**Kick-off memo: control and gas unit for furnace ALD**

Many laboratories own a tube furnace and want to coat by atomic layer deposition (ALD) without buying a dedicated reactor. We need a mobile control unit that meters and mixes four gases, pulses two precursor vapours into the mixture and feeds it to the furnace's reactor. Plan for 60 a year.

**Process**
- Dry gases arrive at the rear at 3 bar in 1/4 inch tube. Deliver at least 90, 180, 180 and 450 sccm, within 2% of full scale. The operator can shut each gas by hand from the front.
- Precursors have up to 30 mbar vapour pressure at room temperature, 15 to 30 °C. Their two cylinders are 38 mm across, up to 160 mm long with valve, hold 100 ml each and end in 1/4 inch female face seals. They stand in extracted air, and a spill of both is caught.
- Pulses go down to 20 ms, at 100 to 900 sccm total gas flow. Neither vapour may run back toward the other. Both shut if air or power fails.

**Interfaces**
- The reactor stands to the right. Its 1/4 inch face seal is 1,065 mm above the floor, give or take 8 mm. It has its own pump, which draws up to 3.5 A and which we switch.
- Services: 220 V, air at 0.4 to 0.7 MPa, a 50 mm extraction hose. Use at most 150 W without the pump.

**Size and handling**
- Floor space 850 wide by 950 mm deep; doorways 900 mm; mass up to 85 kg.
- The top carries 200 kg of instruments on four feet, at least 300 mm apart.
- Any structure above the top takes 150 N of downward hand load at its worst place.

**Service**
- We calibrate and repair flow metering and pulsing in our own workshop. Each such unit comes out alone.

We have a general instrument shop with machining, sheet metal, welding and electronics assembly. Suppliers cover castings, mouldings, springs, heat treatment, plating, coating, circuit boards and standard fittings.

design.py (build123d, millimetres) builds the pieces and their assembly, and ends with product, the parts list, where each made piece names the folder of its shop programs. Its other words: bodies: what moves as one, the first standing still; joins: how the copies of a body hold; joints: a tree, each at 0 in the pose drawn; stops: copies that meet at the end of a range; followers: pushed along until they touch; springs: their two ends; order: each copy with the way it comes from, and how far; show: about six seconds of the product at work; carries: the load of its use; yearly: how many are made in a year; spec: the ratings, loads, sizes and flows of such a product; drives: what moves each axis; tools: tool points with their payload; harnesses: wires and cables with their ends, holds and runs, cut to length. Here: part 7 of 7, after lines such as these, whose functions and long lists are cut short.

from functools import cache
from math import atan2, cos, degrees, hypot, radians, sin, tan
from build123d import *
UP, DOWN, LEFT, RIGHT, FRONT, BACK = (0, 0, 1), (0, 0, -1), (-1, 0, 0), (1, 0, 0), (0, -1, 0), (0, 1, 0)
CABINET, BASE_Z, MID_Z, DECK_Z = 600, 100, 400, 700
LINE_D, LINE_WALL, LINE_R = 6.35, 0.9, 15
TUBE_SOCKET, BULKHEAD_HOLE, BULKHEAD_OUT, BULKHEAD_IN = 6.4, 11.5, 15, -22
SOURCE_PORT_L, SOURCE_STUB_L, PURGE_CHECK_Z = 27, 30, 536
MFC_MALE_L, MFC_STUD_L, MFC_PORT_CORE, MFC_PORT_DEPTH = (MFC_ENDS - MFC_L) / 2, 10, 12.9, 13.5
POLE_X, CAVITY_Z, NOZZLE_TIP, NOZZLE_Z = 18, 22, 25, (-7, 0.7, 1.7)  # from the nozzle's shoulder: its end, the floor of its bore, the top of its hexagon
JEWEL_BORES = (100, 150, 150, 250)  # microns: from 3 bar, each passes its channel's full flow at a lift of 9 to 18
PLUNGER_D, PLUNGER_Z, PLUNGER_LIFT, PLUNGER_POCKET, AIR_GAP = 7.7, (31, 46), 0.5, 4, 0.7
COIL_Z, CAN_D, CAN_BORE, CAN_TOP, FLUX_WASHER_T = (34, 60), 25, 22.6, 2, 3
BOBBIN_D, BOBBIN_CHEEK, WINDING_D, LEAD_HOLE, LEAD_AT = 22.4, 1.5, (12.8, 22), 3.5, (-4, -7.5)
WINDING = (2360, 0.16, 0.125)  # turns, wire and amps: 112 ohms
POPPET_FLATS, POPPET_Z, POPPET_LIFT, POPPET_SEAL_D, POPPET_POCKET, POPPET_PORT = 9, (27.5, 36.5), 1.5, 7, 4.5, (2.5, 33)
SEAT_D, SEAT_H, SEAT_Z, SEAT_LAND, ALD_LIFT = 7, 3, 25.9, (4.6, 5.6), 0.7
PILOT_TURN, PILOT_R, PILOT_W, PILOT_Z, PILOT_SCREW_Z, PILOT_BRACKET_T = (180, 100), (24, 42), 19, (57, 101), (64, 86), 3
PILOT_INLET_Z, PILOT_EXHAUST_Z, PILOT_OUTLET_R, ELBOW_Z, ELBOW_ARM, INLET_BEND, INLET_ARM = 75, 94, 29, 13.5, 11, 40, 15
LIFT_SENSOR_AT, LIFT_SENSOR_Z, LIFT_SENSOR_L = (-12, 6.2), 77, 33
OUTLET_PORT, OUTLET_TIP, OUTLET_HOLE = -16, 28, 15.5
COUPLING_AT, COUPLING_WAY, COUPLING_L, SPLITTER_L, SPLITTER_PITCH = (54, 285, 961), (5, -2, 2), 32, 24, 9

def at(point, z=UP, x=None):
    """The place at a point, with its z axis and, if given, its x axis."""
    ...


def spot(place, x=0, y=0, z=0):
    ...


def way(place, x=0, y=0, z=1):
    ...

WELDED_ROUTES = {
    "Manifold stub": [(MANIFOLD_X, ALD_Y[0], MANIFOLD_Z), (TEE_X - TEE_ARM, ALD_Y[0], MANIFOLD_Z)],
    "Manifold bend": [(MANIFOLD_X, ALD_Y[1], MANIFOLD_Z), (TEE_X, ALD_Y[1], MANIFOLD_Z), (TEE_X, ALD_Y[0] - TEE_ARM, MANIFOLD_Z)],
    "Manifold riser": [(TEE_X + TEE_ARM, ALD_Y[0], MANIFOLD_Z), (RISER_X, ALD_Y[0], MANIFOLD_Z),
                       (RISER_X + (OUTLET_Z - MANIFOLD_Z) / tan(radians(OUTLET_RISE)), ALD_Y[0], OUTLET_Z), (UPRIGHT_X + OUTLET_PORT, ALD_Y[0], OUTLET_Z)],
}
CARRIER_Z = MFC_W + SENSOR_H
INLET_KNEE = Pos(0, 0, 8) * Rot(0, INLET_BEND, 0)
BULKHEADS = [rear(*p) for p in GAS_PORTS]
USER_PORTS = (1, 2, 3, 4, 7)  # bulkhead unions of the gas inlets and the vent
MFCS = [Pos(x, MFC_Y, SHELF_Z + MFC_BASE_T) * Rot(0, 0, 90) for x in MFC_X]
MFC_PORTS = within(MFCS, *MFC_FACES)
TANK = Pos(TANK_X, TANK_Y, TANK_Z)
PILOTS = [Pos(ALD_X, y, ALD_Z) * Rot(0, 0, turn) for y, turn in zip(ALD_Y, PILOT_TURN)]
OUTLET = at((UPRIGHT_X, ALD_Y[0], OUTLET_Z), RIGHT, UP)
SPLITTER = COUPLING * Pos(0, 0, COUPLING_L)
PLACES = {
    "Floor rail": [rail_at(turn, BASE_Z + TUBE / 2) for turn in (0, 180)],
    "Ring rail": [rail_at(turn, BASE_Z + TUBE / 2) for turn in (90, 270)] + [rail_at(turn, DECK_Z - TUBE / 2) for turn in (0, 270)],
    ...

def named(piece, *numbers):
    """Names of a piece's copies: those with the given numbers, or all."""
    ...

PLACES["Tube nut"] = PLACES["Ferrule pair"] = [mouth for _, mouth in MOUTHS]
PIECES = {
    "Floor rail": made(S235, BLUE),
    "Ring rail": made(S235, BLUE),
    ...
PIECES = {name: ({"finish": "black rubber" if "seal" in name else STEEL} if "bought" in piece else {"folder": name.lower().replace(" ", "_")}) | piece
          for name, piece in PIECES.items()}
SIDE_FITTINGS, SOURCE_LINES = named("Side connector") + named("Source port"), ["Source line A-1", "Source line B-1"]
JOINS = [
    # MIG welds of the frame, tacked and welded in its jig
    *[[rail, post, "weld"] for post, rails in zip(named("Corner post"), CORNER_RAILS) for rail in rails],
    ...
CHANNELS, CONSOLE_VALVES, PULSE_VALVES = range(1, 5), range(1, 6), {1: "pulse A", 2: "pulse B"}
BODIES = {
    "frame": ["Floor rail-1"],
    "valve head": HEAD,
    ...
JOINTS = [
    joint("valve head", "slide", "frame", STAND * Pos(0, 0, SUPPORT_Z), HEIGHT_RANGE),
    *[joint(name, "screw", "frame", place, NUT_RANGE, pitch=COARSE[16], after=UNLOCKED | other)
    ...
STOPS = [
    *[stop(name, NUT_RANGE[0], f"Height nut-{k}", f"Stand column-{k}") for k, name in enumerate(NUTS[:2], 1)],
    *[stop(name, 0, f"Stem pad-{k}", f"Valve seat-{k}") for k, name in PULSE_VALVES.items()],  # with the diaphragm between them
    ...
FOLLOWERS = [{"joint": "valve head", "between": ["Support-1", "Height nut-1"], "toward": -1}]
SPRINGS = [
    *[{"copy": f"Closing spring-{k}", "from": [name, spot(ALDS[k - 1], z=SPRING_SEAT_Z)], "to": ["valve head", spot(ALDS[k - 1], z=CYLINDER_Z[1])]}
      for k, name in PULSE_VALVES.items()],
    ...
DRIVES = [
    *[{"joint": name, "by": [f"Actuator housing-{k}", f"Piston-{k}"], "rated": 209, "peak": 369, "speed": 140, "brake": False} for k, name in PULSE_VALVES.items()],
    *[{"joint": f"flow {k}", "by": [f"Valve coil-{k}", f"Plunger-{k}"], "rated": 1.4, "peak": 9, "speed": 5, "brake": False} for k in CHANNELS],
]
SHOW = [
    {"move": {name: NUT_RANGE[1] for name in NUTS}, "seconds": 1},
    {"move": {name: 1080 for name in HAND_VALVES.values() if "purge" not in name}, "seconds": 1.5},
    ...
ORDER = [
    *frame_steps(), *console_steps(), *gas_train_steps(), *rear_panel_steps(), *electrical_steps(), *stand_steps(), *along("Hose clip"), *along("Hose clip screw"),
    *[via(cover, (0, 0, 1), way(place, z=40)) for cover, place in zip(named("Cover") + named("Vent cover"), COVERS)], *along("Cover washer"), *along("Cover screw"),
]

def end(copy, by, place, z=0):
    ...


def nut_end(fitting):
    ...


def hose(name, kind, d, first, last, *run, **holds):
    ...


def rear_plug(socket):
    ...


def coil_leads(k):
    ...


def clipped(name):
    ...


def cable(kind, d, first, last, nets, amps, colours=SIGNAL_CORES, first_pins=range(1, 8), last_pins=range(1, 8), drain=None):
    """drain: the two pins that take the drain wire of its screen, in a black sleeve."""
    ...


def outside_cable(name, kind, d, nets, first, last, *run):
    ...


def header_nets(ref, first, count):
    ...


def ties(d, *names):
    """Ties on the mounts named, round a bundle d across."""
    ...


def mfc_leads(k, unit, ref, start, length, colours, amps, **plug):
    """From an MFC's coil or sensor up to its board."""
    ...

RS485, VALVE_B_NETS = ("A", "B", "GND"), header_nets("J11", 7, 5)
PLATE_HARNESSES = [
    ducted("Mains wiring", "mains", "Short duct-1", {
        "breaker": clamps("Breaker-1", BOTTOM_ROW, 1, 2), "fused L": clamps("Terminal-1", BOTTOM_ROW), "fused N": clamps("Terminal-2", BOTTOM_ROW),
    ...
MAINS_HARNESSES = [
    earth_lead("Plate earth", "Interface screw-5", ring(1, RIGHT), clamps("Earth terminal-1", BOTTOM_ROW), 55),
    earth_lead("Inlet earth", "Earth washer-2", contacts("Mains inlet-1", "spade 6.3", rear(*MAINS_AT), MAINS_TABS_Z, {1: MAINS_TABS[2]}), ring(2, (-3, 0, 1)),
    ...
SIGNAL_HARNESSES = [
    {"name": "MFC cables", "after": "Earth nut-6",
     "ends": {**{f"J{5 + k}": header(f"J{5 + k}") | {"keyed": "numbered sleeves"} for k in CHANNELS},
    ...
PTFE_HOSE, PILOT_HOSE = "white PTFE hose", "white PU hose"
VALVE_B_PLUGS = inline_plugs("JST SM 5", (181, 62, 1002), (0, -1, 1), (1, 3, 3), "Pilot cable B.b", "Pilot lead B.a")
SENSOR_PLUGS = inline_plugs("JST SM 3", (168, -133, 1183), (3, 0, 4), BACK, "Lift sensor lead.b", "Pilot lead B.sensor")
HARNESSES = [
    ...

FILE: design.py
    hose("Carrier hose A", PTFE_HOSE, LINE_D, nut_end("Bulkhead union-6"), nut_end("Seal adapter-4"),
         590, (-35, 300, 465), (45, 335, 470), (110, 355, 600), (100, 355, 690), (55, 345, 710), "loop", 340, (-45, 378, 620), (-48, 365, 560), (-58, 322, 560), (-60, 308, 610), "carrier A",
         640, (-59, 303, 775), (-54, 250, 842), (-50, 195, 915), (-50, 165, 1010), (-40, 130, 1050), (-5, 65, 1052), (34, -6, 1050), (60, -27, 1051),
         loop={"tie": "Air tube-1", "at": (-24.5, 334.4, 685), "along": (-3, 0.5, -2)}, **clipped("carrier A")),
    hose("Pilot hose A", PILOT_HOSE, 4, end("Air splitter-1", "fitting", SPLITTER * Pos(SPLITTER_PITCH / 2, 0), SPLITTER_L),
         end("Inlet elbow-1", "fitting", PLACES["Inlet elbow"][0] * INLET_KNEE, INLET_ARM), 400,
         (123, 245, 1005), (110, 205, 1031), (67, 150, 1061), (43, 100, 1083), (40, 45, 1097), (52, 0, 1097), (78, -26, 1091)),
    hose("Pilot hose B", PILOT_HOSE, 4, end("Air splitter-1", "fitting", SPLITTER * Pos(-SPLITTER_PITCH / 2, 0), SPLITTER_L),
         end("Inlet elbow-2", "fitting", PLACES["Inlet elbow"][1] * INLET_KNEE, INLET_ARM), 430,
         (130, 245, 990), (122, 195, 1015), (107, 120, 1050), (100, 30, 1070), (88, -55, 1075), (100, -93, 1086)),
    *[hose(f"Actuator hose {name}", PILOT_HOSE, 4, end(f"Banjo elbow-{k}", "fitting", PLACES["Banjo elbow"][k - 1] * at((ELBOW_ARM, 0, ELBOW_Z), RIGHT)),
           end(f"Pilot valve-{k}", "fitting", PILOTS[k - 1] * Pos(PILOT_OUTLET_R, 0), PILOT_Z[1]), 29) for k, name in enumerate("AB", 1)],
    outside_cable("Pilot cable A", "0.25 grey", 3.6, header_nets("J11", 5, 2), rear_plug(4), coil_leads(1), 1140, (45, 310, 615), (170, 335, 630), (300, 325, 645), (325, 220, 655), (322, 110, 665),
                  (318, 75, 710), (307, 70, 785), (290, 55, 872), (290, 28, 986), (280, 15, 1040), (255, -10, 1068), (205, -55, 1090), (160, -62, 1082), (132, -45, 1072)),
    outside_cable("Pilot cable B", "0.14 black", 4.4, VALVE_B_NETS, rear_plug(5), VALVE_B_PLUGS[0], 640, (-5, 300, 630), (90, 322, 655), (160, 325, 690), (186, 225, 845)),
    {"name": "Pilot lead B", "ends": {"a": VALVE_B_PLUGS[1], "coil": coil_leads(2), "sensor": SENSOR_PLUGS[1]},
     "holds": ties(6.6, "pilot") | {"valve": {"tie": "Pilot valve-2", "at": spot(PILOTS[1], sum(PILOT_R) / 2, -PILOT_W / 2 - 1.7, PILOT_Z[1] - 3), "along": UP}},
     "runs": [["a", 200, (200, 10, 1050), (216, -28, 1068), (220, -58, 1050), "pilot", 84, "coil"],
              ["pilot", 118, (166, -78, 1062), "valve", 115, (172, -90, 1172), (186, -103, 1203), (188, -124, 1207), "sensor"]],  # the branch rises behind the actuator
     "cables": [cable("0.25 black", 3.6, "a", "coil", VALVE_B_NETS[:2], 0.1), cable("0.14 black", 3, "a", "sensor", VALVE_B_NETS[2:], 0.01, first_pins=(3, 4, 5))]},
    outside_cable("Lift sensor lead", "0.14 black", 3, VALVE_B_NETS[2:], end("Lift sensor-1", "lead", PLACES["Lift sensor"][0], LIFT_SENSOR_L), SENSOR_PLUGS[0], 25),
    *[mfc_leads(k, "Valve coil", "J3", (POLE_X + LEAD_AT[0], LEAD_AT[1], COIL_Z[1] - CAN_TOP - BOBBIN_CHEEK), 22, ("red", "black"), WINDING[2], fitted_in_place=True) for k in CHANNELS],
    *[mfc_leads(k, "Flow sensor", "J2", (-3, -5, CARRIER_Z), 36, ("white", "yellow", "blue"), 0.02) for k in CHANNELS],
    *PLATE_HARNESSES, *MAINS_HARNESSES, *SIGNAL_HARNESSES,
]

FLOWS = [
    *[{"of": "nitrogen", "bar": 3, "in": spot(BULKHEADS[k - 1]), "out": spot(BULKHEADS[5]), "bore": JEWEL_BORES[k - 1] / 1000,
       "open": {f"needle {k}": 1440, f"flow {k}": PLUNGER_LIFT, f"check {k}": POPPET_LIFT, "needle 5": 1440}, "shut": {f"needle {k}": 0}} for k in CHANNELS],
    {"of": "nitrogen", "bar": 1.5, "in": spot(TANK), "out": spot(BULKHEADS[6]), "bore": POPPET_PORT[0], "open": {"relief": POPPET_LIFT}, "shut": {"relief": 0}},
    *[{"of": "nitrogen", "bar": 1.5, "in": spot(TANK), "out": spot(BULKHEADS[k + 6]), "bore": 2,
       "open": {f"purge {source}": 1440, f"check {k + 4}": POPPET_LIFT}, "shut": {f"purge {source}": 0}} for k, source in enumerate("AB", 1)],
    *[{"of": "precursor vapour", "bar": 1, "in": spot(PLACES["Source port"][k - 1], z=20), "out": spot(BULKHEADS[k + 6]), "bore": 2,
       "open": {f"source {source}": 1440}, "shut": {f"source {source}": 0}} for k, source in enumerate("AB", 1)],
    *[{"of": "precursor vapour", "bar": 1, "in": spot(PLACES["Seal adapter"][k - 1], z=-20), "out": spot(OUTLET, z=20), "bore": 3,
       "open": {name: ALD_LIFT}, "shut": {name: 0}} for k, name in PULSE_VALVES.items()],
]

product = {
    "name": "Two-channel ALD control unit with four-channel MFC gas delivery",
    "yearly": 60,
    "pieces": PIECES,
    "bodies": BODIES,
    "joins": JOINS,
    "joints": JOINTS,
    "stops": STOPS,
    "followers": FOLLOWERS,
    "springs": SPRINGS,
    "drives": DRIVES,
    "tools": [{"on": "Deck-1", "at": [0, 0, DECK_Z], "payload_kg": 227}],
    "carries": [{"on": ["Deck-1"], "newtons": 2230}],
    "harnesses": HARNESSES,
    "order": ORDER,
    "show": SHOW,
    "spec": {
        "grams": 74000,
        "volts": 220,
        "watts": 100,
        "bar": 3,
        "mbar": 0.05,
        "range_c": [5, 45],
        "vacuum": [*named("ALD body"), "Manifold tee-1", *named("Source tee"), "Tank shell-1"],
        "wetted": [copy for piece in ("ALD body", "Valve seat", "Diaphragm", "Seal gland", "Seal gasket", "Restrictor gasket", "Seal adapter", "Seal weld end", "Manifold tee",
                                      *WELDED_ROUTES, "Reactor outlet", "Source port", "Source gasket", "Source stub", "Source tee", "Purge link") for copy in named(piece)]
                  + SOURCE_LINES + named("Bulkhead union", 8, 9) + named("Needle body")[5:] + named("Needle")[5:] + named("Packing washer", 8, 9) + named("Packing", 8, 9),  # by the precursors
        "loads": [{"in": "Tank shell-1", "bar": 3}, {"in": "Pole tube-1", "bar": 30}, *[{"in": housing, "bar": 7} for housing in named("Actuator housing")]],
        "flows": FLOWS,
        "mates": [
            ["Reactor outlet-1", "face seal 1/4 male", spot(OUTLET, z=OUTLET_TIP), RIGHT],
            *[[copy, "face seal 1/4 male", spot(place, z=SOURCE_PORT_L), DOWN] for copy, place in zip(named("Source port"), PLACES["Source port"])],
            *[[f"Bulkhead union-{k}", "tube fitting 1/4", spot(union, z=BULKHEAD_OUT), way(union)] for k, union in enumerate(PLACES["Bulkhead union"], 1) if k in USER_PORTS],
            ["MFC body-1", "MFC foot", spot(MFCS[0]), DOWN],
            ["MFC connector-1", "face seal 1/4 male", spot(MFC_PORTS[0], z=MFC_MALE_L), FRONT],
        ],
    },
}
